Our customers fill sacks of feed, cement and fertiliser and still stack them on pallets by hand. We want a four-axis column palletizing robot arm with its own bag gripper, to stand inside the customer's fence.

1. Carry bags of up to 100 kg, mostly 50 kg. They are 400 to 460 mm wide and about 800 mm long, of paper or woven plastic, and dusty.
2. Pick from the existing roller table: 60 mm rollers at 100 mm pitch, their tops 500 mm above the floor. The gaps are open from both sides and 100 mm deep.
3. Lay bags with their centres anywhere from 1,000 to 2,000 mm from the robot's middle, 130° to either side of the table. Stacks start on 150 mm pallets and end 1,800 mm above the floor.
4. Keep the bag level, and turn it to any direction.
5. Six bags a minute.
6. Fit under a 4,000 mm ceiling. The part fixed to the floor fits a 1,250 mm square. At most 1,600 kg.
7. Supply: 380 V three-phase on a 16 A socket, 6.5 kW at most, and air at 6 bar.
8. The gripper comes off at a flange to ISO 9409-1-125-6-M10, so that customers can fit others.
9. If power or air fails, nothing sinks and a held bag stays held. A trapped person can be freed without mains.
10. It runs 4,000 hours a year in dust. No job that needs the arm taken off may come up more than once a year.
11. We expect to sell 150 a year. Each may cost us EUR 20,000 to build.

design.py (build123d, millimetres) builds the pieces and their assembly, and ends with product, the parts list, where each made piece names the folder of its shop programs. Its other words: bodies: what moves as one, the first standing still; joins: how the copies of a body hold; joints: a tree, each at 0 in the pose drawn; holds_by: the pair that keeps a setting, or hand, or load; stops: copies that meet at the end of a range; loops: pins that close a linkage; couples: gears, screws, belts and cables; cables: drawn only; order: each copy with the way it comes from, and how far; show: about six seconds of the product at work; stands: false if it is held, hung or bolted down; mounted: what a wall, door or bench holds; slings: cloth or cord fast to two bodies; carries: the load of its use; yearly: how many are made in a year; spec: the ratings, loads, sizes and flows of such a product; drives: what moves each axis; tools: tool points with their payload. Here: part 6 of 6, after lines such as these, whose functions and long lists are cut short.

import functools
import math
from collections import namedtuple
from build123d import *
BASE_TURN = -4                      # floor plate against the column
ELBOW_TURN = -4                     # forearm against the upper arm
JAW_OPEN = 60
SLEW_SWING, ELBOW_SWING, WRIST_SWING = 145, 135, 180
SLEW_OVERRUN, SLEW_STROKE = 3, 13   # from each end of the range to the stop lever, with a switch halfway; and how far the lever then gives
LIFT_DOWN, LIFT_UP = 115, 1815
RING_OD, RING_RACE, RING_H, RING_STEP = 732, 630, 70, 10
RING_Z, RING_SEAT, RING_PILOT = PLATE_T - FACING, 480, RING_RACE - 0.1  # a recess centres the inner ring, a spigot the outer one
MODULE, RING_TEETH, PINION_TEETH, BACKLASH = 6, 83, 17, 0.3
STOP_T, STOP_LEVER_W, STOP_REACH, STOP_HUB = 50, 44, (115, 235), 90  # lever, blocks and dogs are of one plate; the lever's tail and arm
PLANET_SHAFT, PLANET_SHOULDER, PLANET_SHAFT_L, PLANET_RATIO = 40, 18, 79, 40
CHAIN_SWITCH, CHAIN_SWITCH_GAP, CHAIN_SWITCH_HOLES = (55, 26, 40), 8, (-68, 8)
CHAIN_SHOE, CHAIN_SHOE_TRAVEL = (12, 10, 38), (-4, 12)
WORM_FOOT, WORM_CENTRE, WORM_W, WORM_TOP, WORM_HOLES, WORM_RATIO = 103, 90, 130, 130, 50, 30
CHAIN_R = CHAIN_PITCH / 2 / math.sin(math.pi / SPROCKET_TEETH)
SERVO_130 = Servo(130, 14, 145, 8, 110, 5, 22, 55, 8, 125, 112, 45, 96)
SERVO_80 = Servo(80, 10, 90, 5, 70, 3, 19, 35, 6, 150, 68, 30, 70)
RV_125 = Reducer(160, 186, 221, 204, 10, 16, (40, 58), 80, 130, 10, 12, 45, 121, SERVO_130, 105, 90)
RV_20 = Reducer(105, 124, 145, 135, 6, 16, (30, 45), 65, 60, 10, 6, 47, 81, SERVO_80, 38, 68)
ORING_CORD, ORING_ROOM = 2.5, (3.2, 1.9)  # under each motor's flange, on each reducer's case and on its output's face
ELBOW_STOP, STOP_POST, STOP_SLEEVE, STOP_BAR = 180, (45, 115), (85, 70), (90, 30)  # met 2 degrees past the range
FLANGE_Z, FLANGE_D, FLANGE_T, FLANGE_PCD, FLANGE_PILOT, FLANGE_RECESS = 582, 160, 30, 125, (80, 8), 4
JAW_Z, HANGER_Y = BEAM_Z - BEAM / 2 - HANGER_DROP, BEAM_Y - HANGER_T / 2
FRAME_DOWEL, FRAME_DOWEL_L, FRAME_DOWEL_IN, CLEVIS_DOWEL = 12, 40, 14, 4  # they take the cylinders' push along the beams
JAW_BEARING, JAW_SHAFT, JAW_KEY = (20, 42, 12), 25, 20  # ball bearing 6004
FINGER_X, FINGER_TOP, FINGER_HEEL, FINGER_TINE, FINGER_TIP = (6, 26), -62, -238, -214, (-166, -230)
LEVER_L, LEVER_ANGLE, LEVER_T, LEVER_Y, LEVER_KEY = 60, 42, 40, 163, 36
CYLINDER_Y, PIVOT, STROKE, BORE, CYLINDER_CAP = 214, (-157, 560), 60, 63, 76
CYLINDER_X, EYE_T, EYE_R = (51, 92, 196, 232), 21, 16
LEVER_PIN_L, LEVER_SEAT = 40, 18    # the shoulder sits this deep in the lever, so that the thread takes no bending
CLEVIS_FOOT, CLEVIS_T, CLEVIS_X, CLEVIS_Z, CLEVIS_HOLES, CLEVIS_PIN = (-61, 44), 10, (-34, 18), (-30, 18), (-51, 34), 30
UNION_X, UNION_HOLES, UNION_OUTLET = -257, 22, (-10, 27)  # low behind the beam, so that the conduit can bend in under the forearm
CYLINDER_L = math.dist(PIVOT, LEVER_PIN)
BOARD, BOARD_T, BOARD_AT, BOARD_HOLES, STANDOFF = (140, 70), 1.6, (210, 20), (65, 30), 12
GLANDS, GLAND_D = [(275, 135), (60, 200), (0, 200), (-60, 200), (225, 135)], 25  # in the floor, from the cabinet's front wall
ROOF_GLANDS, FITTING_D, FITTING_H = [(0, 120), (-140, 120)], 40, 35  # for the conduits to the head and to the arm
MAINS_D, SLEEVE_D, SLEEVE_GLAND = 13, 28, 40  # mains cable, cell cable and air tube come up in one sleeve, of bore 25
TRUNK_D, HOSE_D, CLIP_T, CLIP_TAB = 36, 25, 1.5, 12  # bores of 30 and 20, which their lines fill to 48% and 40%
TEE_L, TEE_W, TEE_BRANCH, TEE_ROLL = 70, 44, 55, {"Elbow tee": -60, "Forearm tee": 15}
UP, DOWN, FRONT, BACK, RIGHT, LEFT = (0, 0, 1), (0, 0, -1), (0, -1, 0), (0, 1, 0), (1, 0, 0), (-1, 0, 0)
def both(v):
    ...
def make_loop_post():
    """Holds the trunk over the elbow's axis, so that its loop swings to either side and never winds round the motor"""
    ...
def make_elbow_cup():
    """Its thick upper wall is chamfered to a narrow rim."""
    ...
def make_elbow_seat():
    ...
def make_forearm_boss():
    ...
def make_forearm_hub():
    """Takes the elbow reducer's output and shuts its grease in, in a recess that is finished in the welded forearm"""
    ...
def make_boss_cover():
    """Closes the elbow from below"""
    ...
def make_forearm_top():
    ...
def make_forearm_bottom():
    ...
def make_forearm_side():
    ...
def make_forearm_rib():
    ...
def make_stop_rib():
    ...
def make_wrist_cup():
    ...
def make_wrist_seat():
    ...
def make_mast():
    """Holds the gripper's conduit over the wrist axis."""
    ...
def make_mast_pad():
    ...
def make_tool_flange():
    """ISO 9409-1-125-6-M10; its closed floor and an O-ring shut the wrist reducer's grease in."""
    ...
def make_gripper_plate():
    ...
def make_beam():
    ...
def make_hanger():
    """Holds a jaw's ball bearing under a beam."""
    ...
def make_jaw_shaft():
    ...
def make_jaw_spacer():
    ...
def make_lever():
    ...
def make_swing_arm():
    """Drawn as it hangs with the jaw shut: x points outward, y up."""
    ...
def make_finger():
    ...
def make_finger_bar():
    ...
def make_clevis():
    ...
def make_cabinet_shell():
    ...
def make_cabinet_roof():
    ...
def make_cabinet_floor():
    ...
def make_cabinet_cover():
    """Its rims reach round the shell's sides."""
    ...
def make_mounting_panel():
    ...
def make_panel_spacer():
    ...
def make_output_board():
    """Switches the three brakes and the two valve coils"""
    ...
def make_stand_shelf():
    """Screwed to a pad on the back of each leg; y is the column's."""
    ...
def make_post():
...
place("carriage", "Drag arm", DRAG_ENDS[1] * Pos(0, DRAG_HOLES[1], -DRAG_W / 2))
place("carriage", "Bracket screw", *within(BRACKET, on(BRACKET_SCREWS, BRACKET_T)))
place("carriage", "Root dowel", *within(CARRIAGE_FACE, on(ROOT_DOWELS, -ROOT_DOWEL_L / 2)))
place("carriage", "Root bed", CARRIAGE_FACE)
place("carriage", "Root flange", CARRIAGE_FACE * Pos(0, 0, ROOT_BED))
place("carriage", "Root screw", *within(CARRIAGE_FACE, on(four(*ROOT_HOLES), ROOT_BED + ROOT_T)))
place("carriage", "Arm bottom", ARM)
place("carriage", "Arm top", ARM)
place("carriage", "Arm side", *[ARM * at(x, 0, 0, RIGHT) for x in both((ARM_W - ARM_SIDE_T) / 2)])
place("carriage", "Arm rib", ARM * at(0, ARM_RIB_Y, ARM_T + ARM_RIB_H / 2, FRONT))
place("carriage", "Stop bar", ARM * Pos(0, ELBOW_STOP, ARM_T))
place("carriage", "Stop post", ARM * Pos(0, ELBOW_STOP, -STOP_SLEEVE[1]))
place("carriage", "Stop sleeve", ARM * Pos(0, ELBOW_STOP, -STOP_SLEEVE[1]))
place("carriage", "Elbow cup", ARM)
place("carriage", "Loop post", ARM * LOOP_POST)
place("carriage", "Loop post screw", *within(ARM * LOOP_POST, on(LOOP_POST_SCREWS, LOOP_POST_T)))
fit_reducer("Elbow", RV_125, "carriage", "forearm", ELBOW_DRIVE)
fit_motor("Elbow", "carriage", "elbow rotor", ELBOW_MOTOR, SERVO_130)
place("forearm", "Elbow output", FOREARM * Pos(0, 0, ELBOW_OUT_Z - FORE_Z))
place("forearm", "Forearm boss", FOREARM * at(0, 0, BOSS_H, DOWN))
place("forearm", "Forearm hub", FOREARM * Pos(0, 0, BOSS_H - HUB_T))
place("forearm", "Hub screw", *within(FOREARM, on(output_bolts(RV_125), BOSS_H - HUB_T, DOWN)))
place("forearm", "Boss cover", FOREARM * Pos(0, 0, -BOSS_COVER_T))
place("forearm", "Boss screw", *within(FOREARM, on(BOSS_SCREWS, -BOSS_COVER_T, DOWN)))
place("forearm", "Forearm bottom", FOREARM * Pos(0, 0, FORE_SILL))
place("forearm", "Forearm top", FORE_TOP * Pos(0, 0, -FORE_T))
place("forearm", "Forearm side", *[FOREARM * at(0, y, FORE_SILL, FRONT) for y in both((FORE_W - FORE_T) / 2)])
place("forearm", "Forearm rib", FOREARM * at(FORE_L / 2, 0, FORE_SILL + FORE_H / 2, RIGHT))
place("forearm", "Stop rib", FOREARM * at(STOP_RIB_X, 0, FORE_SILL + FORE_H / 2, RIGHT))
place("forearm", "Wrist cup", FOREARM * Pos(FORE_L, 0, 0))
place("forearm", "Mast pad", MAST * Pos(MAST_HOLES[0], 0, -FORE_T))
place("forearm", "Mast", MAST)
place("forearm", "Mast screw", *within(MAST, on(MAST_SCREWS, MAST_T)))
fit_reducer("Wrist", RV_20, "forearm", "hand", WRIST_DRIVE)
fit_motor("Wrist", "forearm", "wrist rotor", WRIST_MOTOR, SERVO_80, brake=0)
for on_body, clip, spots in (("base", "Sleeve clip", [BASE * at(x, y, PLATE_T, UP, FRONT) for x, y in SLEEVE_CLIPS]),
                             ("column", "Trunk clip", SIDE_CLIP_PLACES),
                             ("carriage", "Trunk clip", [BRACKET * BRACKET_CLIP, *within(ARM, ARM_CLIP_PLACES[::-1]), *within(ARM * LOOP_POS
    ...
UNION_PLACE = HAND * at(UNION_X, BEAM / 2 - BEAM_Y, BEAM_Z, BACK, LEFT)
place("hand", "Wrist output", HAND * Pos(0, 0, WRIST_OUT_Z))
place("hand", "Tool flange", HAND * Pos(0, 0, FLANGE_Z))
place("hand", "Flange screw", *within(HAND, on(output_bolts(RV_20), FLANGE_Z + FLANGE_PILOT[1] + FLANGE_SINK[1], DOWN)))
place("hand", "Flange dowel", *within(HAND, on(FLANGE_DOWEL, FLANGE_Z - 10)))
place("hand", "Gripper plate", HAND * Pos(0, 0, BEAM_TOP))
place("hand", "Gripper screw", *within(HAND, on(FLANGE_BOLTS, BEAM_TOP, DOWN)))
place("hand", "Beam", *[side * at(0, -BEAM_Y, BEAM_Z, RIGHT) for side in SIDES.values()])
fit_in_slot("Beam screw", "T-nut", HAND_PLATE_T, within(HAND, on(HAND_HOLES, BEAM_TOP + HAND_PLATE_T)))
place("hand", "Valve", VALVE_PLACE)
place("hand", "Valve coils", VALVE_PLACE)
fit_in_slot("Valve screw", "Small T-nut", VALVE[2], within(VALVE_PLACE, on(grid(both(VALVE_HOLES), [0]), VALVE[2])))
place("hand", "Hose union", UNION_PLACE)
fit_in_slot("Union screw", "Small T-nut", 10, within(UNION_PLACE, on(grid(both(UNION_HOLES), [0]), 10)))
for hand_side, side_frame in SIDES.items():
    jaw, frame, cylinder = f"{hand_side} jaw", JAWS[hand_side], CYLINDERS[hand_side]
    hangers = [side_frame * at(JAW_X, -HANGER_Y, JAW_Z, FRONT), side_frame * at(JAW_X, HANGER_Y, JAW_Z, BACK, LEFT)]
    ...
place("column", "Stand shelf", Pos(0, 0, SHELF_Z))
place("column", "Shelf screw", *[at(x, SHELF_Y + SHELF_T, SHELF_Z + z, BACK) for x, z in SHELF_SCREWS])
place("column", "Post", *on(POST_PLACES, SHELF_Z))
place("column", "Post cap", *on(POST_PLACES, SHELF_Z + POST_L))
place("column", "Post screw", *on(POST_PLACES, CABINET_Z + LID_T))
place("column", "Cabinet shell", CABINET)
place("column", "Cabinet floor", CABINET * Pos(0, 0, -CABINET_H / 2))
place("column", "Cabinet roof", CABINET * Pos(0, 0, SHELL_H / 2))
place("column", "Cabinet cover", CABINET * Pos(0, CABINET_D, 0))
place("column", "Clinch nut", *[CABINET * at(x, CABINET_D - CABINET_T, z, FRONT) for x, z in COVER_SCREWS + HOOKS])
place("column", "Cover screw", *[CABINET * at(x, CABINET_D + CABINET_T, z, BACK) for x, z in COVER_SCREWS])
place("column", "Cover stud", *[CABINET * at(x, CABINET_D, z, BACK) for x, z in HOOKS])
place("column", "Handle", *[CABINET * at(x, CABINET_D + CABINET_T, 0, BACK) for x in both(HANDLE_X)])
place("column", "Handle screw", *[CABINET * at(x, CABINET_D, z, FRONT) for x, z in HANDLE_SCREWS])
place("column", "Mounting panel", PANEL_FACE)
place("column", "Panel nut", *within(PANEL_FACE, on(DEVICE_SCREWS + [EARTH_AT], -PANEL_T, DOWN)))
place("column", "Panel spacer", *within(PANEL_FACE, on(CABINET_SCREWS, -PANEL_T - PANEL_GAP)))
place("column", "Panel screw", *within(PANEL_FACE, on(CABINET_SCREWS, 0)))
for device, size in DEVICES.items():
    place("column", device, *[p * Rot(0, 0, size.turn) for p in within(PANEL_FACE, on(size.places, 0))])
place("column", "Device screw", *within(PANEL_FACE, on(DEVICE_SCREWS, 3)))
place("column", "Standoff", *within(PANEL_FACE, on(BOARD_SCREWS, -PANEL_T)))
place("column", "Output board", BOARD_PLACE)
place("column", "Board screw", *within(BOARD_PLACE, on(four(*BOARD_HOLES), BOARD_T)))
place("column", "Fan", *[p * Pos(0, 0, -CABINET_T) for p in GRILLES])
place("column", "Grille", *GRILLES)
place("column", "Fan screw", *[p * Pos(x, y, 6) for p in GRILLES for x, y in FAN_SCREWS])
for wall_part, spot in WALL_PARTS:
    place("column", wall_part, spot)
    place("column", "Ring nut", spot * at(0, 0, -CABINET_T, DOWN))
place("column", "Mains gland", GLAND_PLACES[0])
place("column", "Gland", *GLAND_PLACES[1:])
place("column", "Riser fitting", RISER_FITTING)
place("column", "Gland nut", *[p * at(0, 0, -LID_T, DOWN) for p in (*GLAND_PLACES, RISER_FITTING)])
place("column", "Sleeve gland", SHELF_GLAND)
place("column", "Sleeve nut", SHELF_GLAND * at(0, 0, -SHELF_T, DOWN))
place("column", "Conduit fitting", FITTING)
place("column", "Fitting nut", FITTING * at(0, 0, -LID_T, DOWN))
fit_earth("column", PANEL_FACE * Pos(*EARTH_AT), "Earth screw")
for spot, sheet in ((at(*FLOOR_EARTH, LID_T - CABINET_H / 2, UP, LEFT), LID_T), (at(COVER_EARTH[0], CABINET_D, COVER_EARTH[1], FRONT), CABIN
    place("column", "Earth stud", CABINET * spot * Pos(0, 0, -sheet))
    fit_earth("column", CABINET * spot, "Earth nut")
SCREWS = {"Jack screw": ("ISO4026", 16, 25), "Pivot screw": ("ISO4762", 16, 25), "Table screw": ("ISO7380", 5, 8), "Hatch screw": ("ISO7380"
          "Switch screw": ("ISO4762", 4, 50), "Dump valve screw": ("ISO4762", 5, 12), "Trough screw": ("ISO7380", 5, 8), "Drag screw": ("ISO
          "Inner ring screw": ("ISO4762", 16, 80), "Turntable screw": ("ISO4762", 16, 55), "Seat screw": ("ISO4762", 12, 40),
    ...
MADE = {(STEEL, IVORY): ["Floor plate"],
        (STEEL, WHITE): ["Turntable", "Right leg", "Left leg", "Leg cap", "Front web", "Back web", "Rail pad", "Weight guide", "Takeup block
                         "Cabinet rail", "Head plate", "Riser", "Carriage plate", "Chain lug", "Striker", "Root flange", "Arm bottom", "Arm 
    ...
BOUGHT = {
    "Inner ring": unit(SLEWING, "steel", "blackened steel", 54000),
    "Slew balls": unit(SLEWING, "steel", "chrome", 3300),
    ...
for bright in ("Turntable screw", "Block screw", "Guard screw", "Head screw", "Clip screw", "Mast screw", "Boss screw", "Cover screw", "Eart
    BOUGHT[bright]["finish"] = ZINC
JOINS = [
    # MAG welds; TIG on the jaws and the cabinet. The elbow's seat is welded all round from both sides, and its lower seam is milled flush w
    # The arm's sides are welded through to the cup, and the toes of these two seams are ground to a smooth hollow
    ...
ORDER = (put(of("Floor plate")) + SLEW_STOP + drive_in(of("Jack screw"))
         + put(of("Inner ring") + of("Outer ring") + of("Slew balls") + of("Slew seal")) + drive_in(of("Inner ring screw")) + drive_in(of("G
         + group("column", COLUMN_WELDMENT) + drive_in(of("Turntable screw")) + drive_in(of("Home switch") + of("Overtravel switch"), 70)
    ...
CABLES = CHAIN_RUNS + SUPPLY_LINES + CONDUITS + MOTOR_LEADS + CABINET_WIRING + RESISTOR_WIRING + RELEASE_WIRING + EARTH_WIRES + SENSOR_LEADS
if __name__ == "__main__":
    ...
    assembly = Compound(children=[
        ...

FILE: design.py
        *[p * make_washer(STOP_POST[0] - 0.5, *STOP_SLEEVE) for p in places("Stop sleeve")],  # Stop sleeve
        *[p * make_elbow_cup() for p in places("Elbow cup")],  # Elbow cup
        *[p * make_loop_post() for p in places("Loop post")],  # Loop post
        *[p * make_screw(*SCREWS["Loop post screw"]) for p in places("Loop post screw")],  # Loop post screw
        *[p * make_elbow_seat() for p in places("Elbow seat")],  # Elbow seat
        *[p * make_reducer_case(RV_125) for p in places("Elbow reducer")],  # Elbow reducer
        *[p * make_reducer_seal(RV_125) for p in places("Elbow seal")],  # Elbow seal
        *[p * make_reducer_input(RV_125) for p in places("Elbow input gear")],  # Elbow input gear
        *[p * make_screw(*SCREWS["Elbow case screw"]) for p in places("Elbow case screw")],  # Elbow case screw
        *[p * make_oring(RV_125.servo.pilot) for p in places("Elbow O-ring")],  # Elbow O-ring
        *[p * make_oring(RV_125.spigot - 2 * ORING_CORD) for p in places("Elbow case ring")],  # Elbow case ring
        *[p * make_oring(RV_125.out_ring) for p in places("Elbow output ring")],  # Elbow output ring
        *[p * make_motor_case(SERVO_130) for p in places("Elbow motor")],  # Elbow motor
        *[p * make_stator(SERVO_130) for p in places("Elbow stator")],  # Elbow stator
        *[p * make_motor_rotor(SERVO_130) for p in places("Elbow rotor")],  # Elbow rotor
        *[p * make_encoder(SERVO_130) for p in places("Elbow encoder")],  # Elbow encoder
        *[p * make_brake() for p in places("Elbow brake")],  # Elbow brake
        *[p * make_reducer_output(RV_125) for p in places("Elbow output")],  # Elbow output
        *[p * make_forearm_boss() for p in places("Forearm boss")],  # Forearm boss
        *[p * make_forearm_hub() for p in places("Forearm hub")],  # Forearm hub
        *[p * make_screw(*SCREWS["Hub screw"]) for p in places("Hub screw")],  # Hub screw
        *[p * make_boss_cover() for p in places("Boss cover")],  # Boss cover
        *[p * make_screw(*SCREWS["Boss screw"]) for p in places("Boss screw")],  # Boss screw
        *[p * make_forearm_bottom() for p in places("Forearm bottom")],  # Forearm bottom
        *[p * make_forearm_top() for p in places("Forearm top")],  # Forearm top
        *[p * make_forearm_side() for p in places("Forearm side")],  # Forearm side
        *[p * make_forearm_rib() for p in places("Forearm rib")],  # Forearm rib
        *[p * make_stop_rib() for p in places("Stop rib")],  # Stop rib
        *[p * make_wrist_cup() for p in places("Wrist cup")],  # Wrist cup
        *[p * make_mast_pad() for p in places("Mast pad")],  # Mast pad
        *[p * make_mast() for p in places("Mast")],  # Mast
        *[p * make_screw(*SCREWS["Mast screw"]) for p in places("Mast screw")],  # Mast screw
        *[p * make_wrist_seat() for p in places("Wrist seat")],  # Wrist seat
        *[p * make_reducer_case(RV_20) for p in places("Wrist reducer")],  # Wrist reducer
        *[p * make_reducer_seal(RV_20) for p in places("Wrist seal")],  # Wrist seal
        *[p * make_reducer_input(RV_20) for p in places("Wrist input gear")],  # Wrist input gear
        *[p * make_screw(*SCREWS["Wrist case screw"]) for p in places("Wrist case screw")],  # Wrist case screw
        *[p * make_oring(RV_20.servo.pilot) for p in places("Wrist O-ring")],  # Wrist O-ring
        *[p * make_oring(RV_20.spigot - 2 * ORING_CORD) for p in places("Wrist case ring")],  # Wrist case ring
        *[p * make_oring(RV_20.out_ring) for p in places("Wrist output ring")],  # Wrist output ring
        *[p * make_motor_case(SERVO_80) for p in places("Wrist motor")],  # Wrist motor
        *[p * make_stator(SERVO_80) for p in places("Wrist stator")],  # Wrist stator
        *[p * make_motor_rotor(SERVO_80) for p in places("Wrist rotor")],  # Wrist rotor
        *[p * make_encoder(SERVO_80) for p in places("Wrist encoder")],  # Wrist encoder
        *[p * make_screw(*SCREWS["Wrist motor screw"]) for p in places("Wrist motor screw")],  # Wrist motor screw
        *[p * make_clip(TRUNK_D) for p in places("Trunk clip")],  # Trunk clip
        *[p * make_screw(*SCREWS["Clip screw"]) for p in places("Clip screw")],  # Clip screw
        *[p * make_clip(HOSE_D) for p in places("Hose clip")],  # Hose clip
        *[p * make_clip(SLEEVE_D) for p in places("Sleeve clip")],  # Sleeve clip
        *[p * make_tee(TEE_ROLL["Elbow tee"]) for p in places("Elbow tee")],  # Elbow tee
        *[p * make_tee(TEE_ROLL["Forearm tee"]) for p in places("Forearm tee")],  # Forearm tee
        *[p * make_reducer_output(RV_20) for p in places("Wrist output")],  # Wrist output
        *[p * make_tool_flange() for p in places("Tool flange")],  # Tool flange
        *[p * make_screw(*SCREWS["Flange screw"]) for p in places("Flange screw")],  # Flange screw
        *[p * make_dowel(10, 20) for p in places("Flange dowel")],  # Flange dowel
        *[p * make_gripper_plate() for p in places("Gripper plate")],  # Gripper plate
        *[p * make_screw(*SCREWS["Gripper screw"]) for p in places("Gripper screw")],  # Gripper screw
        *[p * make_beam() for p in places("Beam")],  # Beam
        *[p * make_screw(*SCREWS["Beam screw"]) for p in places("Beam screw")],  # Beam screw
        *[p * make_t_nut(8) for p in places("T-nut")],  # T-nut
        *[p * make_valve() for p in places("Valve")],  # Valve
        *[p * make_valve_coils() for p in places("Valve coils")],  # Valve coils
        *[p * make_screw(*SCREWS["Valve screw"]) for p in places("Valve screw")],  # Valve screw
        *[p * make_t_nut(5) for p in places("Small T-nut")],  # Small T-nut
        *[p * make_hose_union() for p in places("Hose union")],  # Hose union
        *[p * make_screw(*SCREWS["Union screw"]) for p in places("Union screw")],  # Union screw
        *[p * make_hanger() for p in places("Hanger")],  # Hanger
        *[p * make_bearing_ring(True) for p in places("Bearing outer")],  # Bearing outer
        *[p * make_screw(*SCREWS["Hanger screw"]) for p in places("Hanger screw")],  # Hanger screw
        *[p * make_dowel(FRAME_DOWEL, FRAME_DOWEL_L) for p in places("Hanger dowel")],  # Hanger dowel
        *[p * make_clevis() for p in places("Clevis")],  # Clevis
        *[p * make_dowel(FRAME_DOWEL, FRAME_DOWEL_L) for p in places("Clevis dowel")],  # Clevis dowel
        *[p * make_screw(*SCREWS["Clevis screw"]) for p in places("Clevis screw")],  # Clevis screw
        *[p * make_shoulder_screw(CLEVIS_PIN) for p in places("Clevis pin")],  # Clevis pin
        *[p * make_bearing_ring(False) for p in places("Bearing inner")],  # Bearing inner
        *[p * make_jaw_shaft() for p in places("Jaw shaft")],  # Jaw shaft
        *[p * make_key(8, JAW_KEY) for p in places("Arm key")],  # Arm key
        *[p * make_swing_arm() for p in places("Swing arm")],  # Swing arm
        *[p * make_screw(*SCREWS["Arm screw"]) for p in places("Arm screw")],  # Arm screw
        *[p * make_finger_bar() for p in places("Finger bar")],  # Finger bar
        *[p * make_finger() for p in places("Finger")],  # Finger
        *[p * make_jaw_spacer() for p in places("Jaw spacer")],  # Jaw spacer
        *[p * make_key(6, LEVER_KEY) for p in places("Lever key")],  # Lever key
        *[p * make_lever() for p in places("Lever")],  # Lever
        *[p * make_washer(9, 28, 3) for p in places("Lever washer")],  # Lever washer
        *[p * make_screw(*SCREWS["Lever screw"]) for p in places("Lever screw")],  # Lever screw
        *[p * make_shoulder_screw(LEVER_PIN_L) for p in places("Lever pin")],  # Lever pin
        *[p * make_cylinder_cap(False) for p in places("Cylinder rear cap")],  # Cylinder rear cap
        *[p * make_cylinder_barrel() for p in places("Cylinder barrel")],  # Cylinder barrel
        *[p * make_cylinder_cap(True) for p in places("Cylinder front cap")],  # Cylinder front cap
        *[p * make_reed_switch() for p in places("Reed switch")],  # Reed switch
        *[p * make_screw(*SCREWS["Reed screw"]) for p in places("Reed screw")],  # Reed screw
        *[p * make_piston_rod() for p in places("Piston rod")],  # Piston rod
        *[p * make_stand_shelf() for p in places("Stand shelf")],  # Stand shelf
        *[p * make_screw(*SCREWS["Shelf screw"]) for p in places("Shelf screw")],  # Shelf screw
        *[p * make_post() for p in places("Post")],  # Post
        *[p * make_post_cap() for p in places("Post cap")],  # Post cap
        *[p * make_screw(*SCREWS["Post screw"]) for p in places("Post screw")],  # Post screw
        *[p * make_cabinet_shell() for p in places("Cabinet shell")],  # Cabinet shell
        *[p * make_cabinet_floor() for p in places("Cabinet floor")],  # Cabinet floor
        *[p * make_cabinet_roof() for p in places("Cabinet roof")],  # Cabinet roof
        *[p * make_cabinet_cover() for p in places("Cabinet cover")],  # Cabinet cover
        *[p * make_clinch_nut() for p in places("Clinch nut")],  # Clinch nut
        *[p * make_screw(*SCREWS["Cover screw"]) for p in places("Cover screw")],  # Cover screw
        *[p * make_cover_stud() for p in places("Cover stud")],  # Cover stud
        *[p * make_handle() for p in places("Handle")],  # Handle
        *[p * make_screw(*SCREWS["Handle screw"]) for p in places("Handle screw")],  # Handle screw
        *[p * make_mounting_panel() for p in places("Mounting panel")],  # Mounting panel
        *[p * make_clinch_nut() for p in places("Panel nut")],  # Panel nut
        *[p * make_panel_spacer() for p in places("Panel spacer")],  # Panel spacer
        *[p * make_screw(*SCREWS["Panel screw"]) for p in places("Panel screw")],  # Panel screw
        *[p * make_device("Servo drive") for p in places("Servo drive")],  # Servo drive
        *[p * make_device("Controller") for p in places("Controller")],  # Controller
        *[p * make_device("Power supply") for p in places("Power supply")],  # Power supply
        *[p * make_device("Safety relay") for p in places("Safety relay")],  # Safety relay
        *[p * make_device("Breaker") for p in places("Breaker")],  # Breaker
        *[p * make_device("Contactor") for p in places("Contactor")],  # Contactor
        *[p * make_device("Braking resistor") for p in places("Braking resistor")],  # Braking resistor
        *[p * make_device("Release battery") for p in places("Release battery")],  # Release battery
        *[p * make_device("Terminal strip") for p in places("Terminal strip")],  # Terminal strip
        *[p * make_screw(*SCREWS["Device screw"]) for p in places("Device screw")],  # Device screw
        *[p * make_washer(3, 4.2, STANDOFF) for p in places("Standoff")],  # Standoff
        *[p * make_output_board() for p in places("Output board")],  # Output board
        *[p * make_screw(*SCREWS["Board screw"]) for p in places("Board screw")],  # Board screw
        *[p * make_fan() for p in places("Fan")],  # Fan
        *[p * make_grille() for p in places("Grille")],  # Grille
        *[p * make_screw(*SCREWS["Fan screw"]) for p in places("Fan screw")],  # Fan screw
        *[p * make_panel_part(44, 30, 60) for p in places("Main switch")],  # Main switch
        *[p * make_nut(22, 28, 5) for p in places("Ring nut")],  # Ring nut
        *[p * make_panel_part(40, 34, 50) for p in places("Stop button")],  # Stop button
        *[p * make_panel_part(30, 18, 50) for p in places("Release button")],  # Release button
        *[p * make_gland(GLAND_D, 28, MAINS_D) for p in places("Mains gland")],  # Mains gland
        *[p * make_gland(GLAND_D, 28, 18) for p in places("Gland")],  # Gland
        *[p * make_gland(GLAND_D, 28, 19) for p in places("Riser fitting")],  # Riser fitting
        *[p * make_nut(GLAND_D, 32, 6) for p in places("Gland nut")],  # Gland nut
        *[p * make_gland(SLEEVE_GLAND, 28, SLEEVE_D + 0.5) for p in places("Sleeve gland")],  # Sleeve gland
        *[p * make_nut(SLEEVE_GLAND, 50, 6) for p in places("Sleeve nut")],  # Sleeve nut
        *[p * make_gland(FITTING_D, FITTING_H, 33) for p in places("Conduit fitting")],  # Conduit fitting
        *[p * make_nut(FITTING_D, 50, 7) for p in places("Fitting nut")],  # Fitting nut
        *[p * make_earth_stud() for p in places("Earth stud")],  # Earth stud
        *[p * make_nut(5, 8, 4.7) for p in places("Earth nut")],  # Earth nut
    ])


# ---------------------------------------------------------------- motion

def hinge(name, base, moves, frame, limits=None):
    return {"name": name, "type": "hinge", "on": base, "moves": moves, "at": point(frame), "axis": heading(frame), **({"range": limits} if limits else {})}


def swing(reach, pose):
    return [-reach - pose, reach - pose]


def geared(follower, driver, ratio, between):
    return {"follows": follower, "drive": driver, "ratio": ratio, "between": between, "unit": True}


SLEW_RATIO = PLANET_RATIO * RING_TEETH / PINION_TEETH
LIFT_GAIN = WORM_RATIO * 1000 / CHAIN_R  # newtons at the chains for each N m at the motor
UNION_TURN = round(Vector(heading(FOREARM, RIGHT)).get_signed_angle(Vector(*point(UNION_PLACE, 0, *UNION_OUTLET)[:2]) - HAND.position, Vector(UP)))  # the wrist's range is centred where the conduit hangs straight
PISTON_AREA = math.pi / 4 * BORE ** 2

product = {
    "name": "Column palletizing robot",
    "yearly": 150,
    "pieces": {**{name: {"folder": name.lower().replace(" ", "_"), "material": material, "finish": finish} for (material, finish), names in MADE.items() for name in names},
               **BOUGHT},

    "bodies": {body: [copy for name in COPIES for copy in of(name, body)] for body in dict.fromkeys(body for copies in COPIES.values() for body, _ in copies)},
    "joins": JOINS,
    "joints": [
        hinge("slew", "base", "column", Pos(0, 0, RING_Z + RING_H / 2), swing(SLEW_SWING, -BASE_TURN)),
        {"name": "lift", "type": "slide", "on": "column", "moves": "carriage", "at": point(CARRIAGE), "axis": UP, "range": [-LIFT_DOWN, LIFT_UP]},
        hinge("elbow", "carriage", "forearm", ELBOW_DRIVE * Pos(0, 0, RV_125.height / 2), swing(ELBOW_SWING, ELBOW_TURN)),
        hinge("wrist", "forearm", "hand", WRIST_DRIVE * Pos(0, 0, RV_20.height / 2), swing(WRIST_SWING, UNION_TURN)),
        hinge("pinion", "column", "pinion", SLEW_DRIVE),
        hinge("slew rotor", "column", "slew rotor", SLEW_MOTOR),
        hinge("drive shaft", "column", "drive shaft", SHAFT),
        hinge("lift rotor", "column", "lift rotor", LIFT_MOTOR),
        hinge("left idler", "column", "left idler", IDLERS[0]),
        hinge("right idler", "column", "right idler", IDLERS[1]),
        {"name": "counterweight", "type": "slide", "on": "column", "moves": "weight", "at": point(WEIGHT_ENDS[1]), "axis": UP, "range": [-LIFT_UP, LIFT_DOWN]},
        hinge("elbow rotor", "carriage", "elbow rotor", ELBOW_MOTOR),
        hinge("wrist rotor", "forearm", "wrist rotor", WRIST_MOTOR),
        {**hinge("stop lever", "base", "stop lever", STOP_FOOT * Pos(0, 0, STOP_T / 2), list(both(SLEW_STROKE))), "holds_by": ["Stop pad-1", "Stop lever-1"]},
        *[{"name": body, "type": "slide", "on": "column", "moves": body, "at": point(switch, SWITCH_FRONT, 0, CHAIN_SWITCH[2] / 2), "axis": heading(switch, RIGHT),
           "range": list(CHAIN_SHOE_TRAVEL), "holds_by": "load"} for body, switch in COPIES["Chain shoe"]],
        *[joint for k in SIDES for joint in (
            hinge(f"{k} jaw", "hand", f"{k} jaw", JAWS[k], [-JAW_OPEN - 1, 0]),  # the cylinder's own ends stop it
            hinge(f"{k} cylinder", "hand", f"{k} cylinder", CYLINDERS[k], [-3, 1]),
            {"name": f"{k} rod", "type": "slide", "on": f"{k} cylinder", "moves": f"{k} rod", "at": point(CYLINDERS[k], CYLINDER_X[2]),
             "axis": heading(CYLINDERS[k], RIGHT), "range": [0, STROKE]})]],
    "stops": [{"joint": "lift", "at": -LIFT_DOWN, "between": ["Striker-1", "Buffer-1"]},
              {"joint": "lift", "at": LIFT_UP, "between": ["Striker-2", "Buffer-3"]}],
    "loops": [{"between": [f"{k} rod", f"{k} jaw"], "at": point(CYLINDERS[k], CYLINDER_L), "axis": heading(CYLINDERS[k])} for k in SIDES],
    "couples": [
        {"follows": "pinion", "drive": "slew", "ratio": -RING_TEETH / PINION_TEETH, "between": ["Pinion-1", "Inner ring-1"]},
        geared("slew rotor", "pinion", PLANET_RATIO, ["Planetary input-1", "Planetary output-1"]),
        # the roller chains tie carriage, counterweight, sprockets and idlers together; their runs stand among the cables
        *[{"follows": wheel, "drive": "lift", "ratio": -math.degrees(1 / CHAIN_R), "cable": True} for wheel in ("drive shaft", "left idler", "right idler")],
        {"follows": "counterweight", "drive": "lift", "ratio": -1, "cable": True},
        geared("lift rotor", "drive shaft", WORM_RATIO, ["Worm-1", "Worm wheel-1"]),
        geared("elbow rotor", "elbow", RV_125.ratio, ["Elbow input gear-1", "Elbow output-1"]),
        geared("wrist rotor", "wrist", RV_20.ratio, ["Wrist input gear-1", "Wrist output-1"])],
    "slings": [[copy, "column", "carriage"] for copy in ("Lower bellows-1", "Upper bellows-1")],
    # Motor torque x ratio x efficiency; the drive caps the slew's and the wrist's peaks at what their gearboxes bear; the cylinders at 5 and 6 bar.
    # The speeds are those of the empty hand. With a bag the controller holds its acceleration to 2 m/s2, level and upright (54 deg/s of slew at full reach):
    # 100 kg then ask 71 N m of a jaw; the air gives 76 at 5 bar, and without air the end lock alone holds 104.
    "drives": [
        {"joint": "slew", "by": ["Slew motor-1", "Slew rotor-1"], "rated": round(9.55 * SLEW_RATIO * 0.9), "peak": 3000, "speed": 90, "brake": True},
        {"joint": "lift", "by": ["Lift motor-1", "Lift rotor-1"], "rated": round(9.55 * LIFT_GAIN * 0.78), "peak": round(21 * LIFT_GAIN * 0.78), "speed": 800, "brake": True},
        {"joint": "elbow", "by": ["Elbow motor-1", "Elbow rotor-1"], "rated": round(7.2 * RV_125.ratio * 0.85), "peak": round(21 * RV_125.ratio * 0.85), "speed": 120, "brake": True},
        {"joint": "wrist", "by": ["Wrist motor-1", "Wrist rotor-1"], "rated": round(2.4 * RV_20.ratio * 0.8), "peak": 410, "speed": 180},
        *[{"joint": f"{k} rod", "by": [f"Cylinder barrel-{n}", f"Piston rod-{n}"], "rated": round(0.5 * PISTON_AREA), "peak": round(0.6 * PISTON_AREA), "speed": 150}
          for n, k in enumerate(SIDES, 1)]],
    "tools": [{"on": "Gripper plate-1", "at": point(HAND, z=JAW_Z + FINGER_TINE), "payload_kg": 100}],
    # 380 V, three phases and earth, 16 A: plug, the station's isolator, 5 x 2.5 mm2 cable, terminal strip, main switch, C16 breaker, two contactors in series,
    # the four drives in a chain; they share their DC link and one braking resistor. The 24 V of both contactors' coils passes the resistor's thermostat
    # and then the safety relay, so a hot resistor takes the mains off the drives.
    # 24 V, 10 A, from the supply behind the breaker: controller 0.4 A, the drives' control supplies 2 A (encoders and bus stay alive through a stop),
    # safety relay and contactor coils 0.6 A, two fans 0.2 A, output board 3 A, dump valve 0.2 A, sensors 0.2 A, the line's signals 0.3 A, the release battery's charger 0.2 A.
    # Air, 6 bar: plug, sleeve, regulator, dump valve, 10 mm tube through the cabinet and both conduits to the valve, and 8 mm to both ends of both cylinders.
    # Slew motor (4.8 A, 9 A peak) and encoder: drive 1, by 4 x 1.5 mm2 and a screened lead through the second floor gland.
    # Lift motor (4.8 A, 11 A peak) and encoder: drive 2, by the same leads in the conduit on the column's back.
    # Elbow motor (3.5 A, 10 A peak), wrist motor (1.8 A, 5 A peak) and their encoders: drives 3 and 4, in the trunk conduit.
    # Slew, lift and elbow brakes (0.9 A each): the output board, through the resting contacts of a release button, each beside its motor's leads.
    # While it is held, a button takes both poles of its one brake off the board and puts them on the release battery, with or without mains: the axis can then
    # be moved by hand. The drives' dynamic brakes keep it slow; the lift sinks, since the arm outweighs the counterweight, so the arm is slung or propped first.
    # Valve coils (0.13 A each): the output board; four reed switches: controller inputs 9 to 12; all in the trunk and the gripper's conduit.
    # Home, two overtravel, two limit and the two front chain switches and the pressure switch: controller inputs 1 to 8, through the third floor gland.
    # The two rear chain switches, in series: input 13, in the conduit on the column's back. An open chain switch stops all axes and sets the lift's brake.
    # The line's signals, 24 V: bag ready and a pallet in either place, inputs 14 to 16; conveyor free to run and pallet full, outputs 6 and 7 (0.1 A each);
    # by the station's eight-pole socket, the cell cable (25 x 0.14 mm2) and the terminal strip.
    # Earth, 2.5 mm2: from the terminal strip to a screw or stud of its own on the panel, the cabinet, its cover, the column, the upper arm and the forearm.
    # Stop buttons (station, pendant, cabinet) and the gate switch: two channels of the safety relay, by the cell cable. At once it tells the controller
    # to ramp all axes down, takes the valve coils' 24 V away and drops the dump valve. The valve centres and vents both ends of both cylinders, so no air
    # is trapped: shut jaws keep their bag by the end locks, and others go limp. After 1 s it takes the drives' torque off, drops both contactors and lets
    # the three brakes fall. Only the station's reset button, with contactors and dump valve reported off, starts it again; the air then rises softly, on the shut side first.
    # Leads outside the conduits are tied to adhesive mounts on the column, the panel and the beams, which aren't drawn
    "cables": CABLES,
    "order": ORDER,
    "show": [{"move": {"lift": -50}, "seconds": 0.4},
             {"move": {"right rod": STROKE, "left rod": STROKE}, "seconds": 0.5},
             {"move": {"lift": 300}, "seconds": 0.9},
             {"move": {"lift": 1300, "slew": 100, "elbow": -75, "wrist": 65}, "seconds": 2.6},
             {"move": {"lift": 1100}, "seconds": 0.7},
             {"move": {"right rod": 0, "left rod": 0}, "seconds": 0.5},
             {"move": {"slew": 0, "lift": 0, "elbow": 0, "wrist": 0}, "seconds": 2.2}],
    "carries": [{"on": of("Finger"), "newtons": 1000}],
    # anchored to the floor inside the user's fence, which guards the arm and the open chain drive
    "stands": False,
    "mounted": ["Floor plate-1"],
    "spec": {"grams": 1300000, "volts": 380, "watts": 6500, "size": [None, None, 3550], "mates": [["Tool flange-1", f"PCD {FLANGE_PCD}"]],
             "work": [{"drive": f"{k} rod", "by": "fluid", "out": f"{k} jaw", "travel": JAW_OPEN, "newtons": 71000, "rated": round(0.5 * PISTON_AREA)} for k in SIDES]},
}
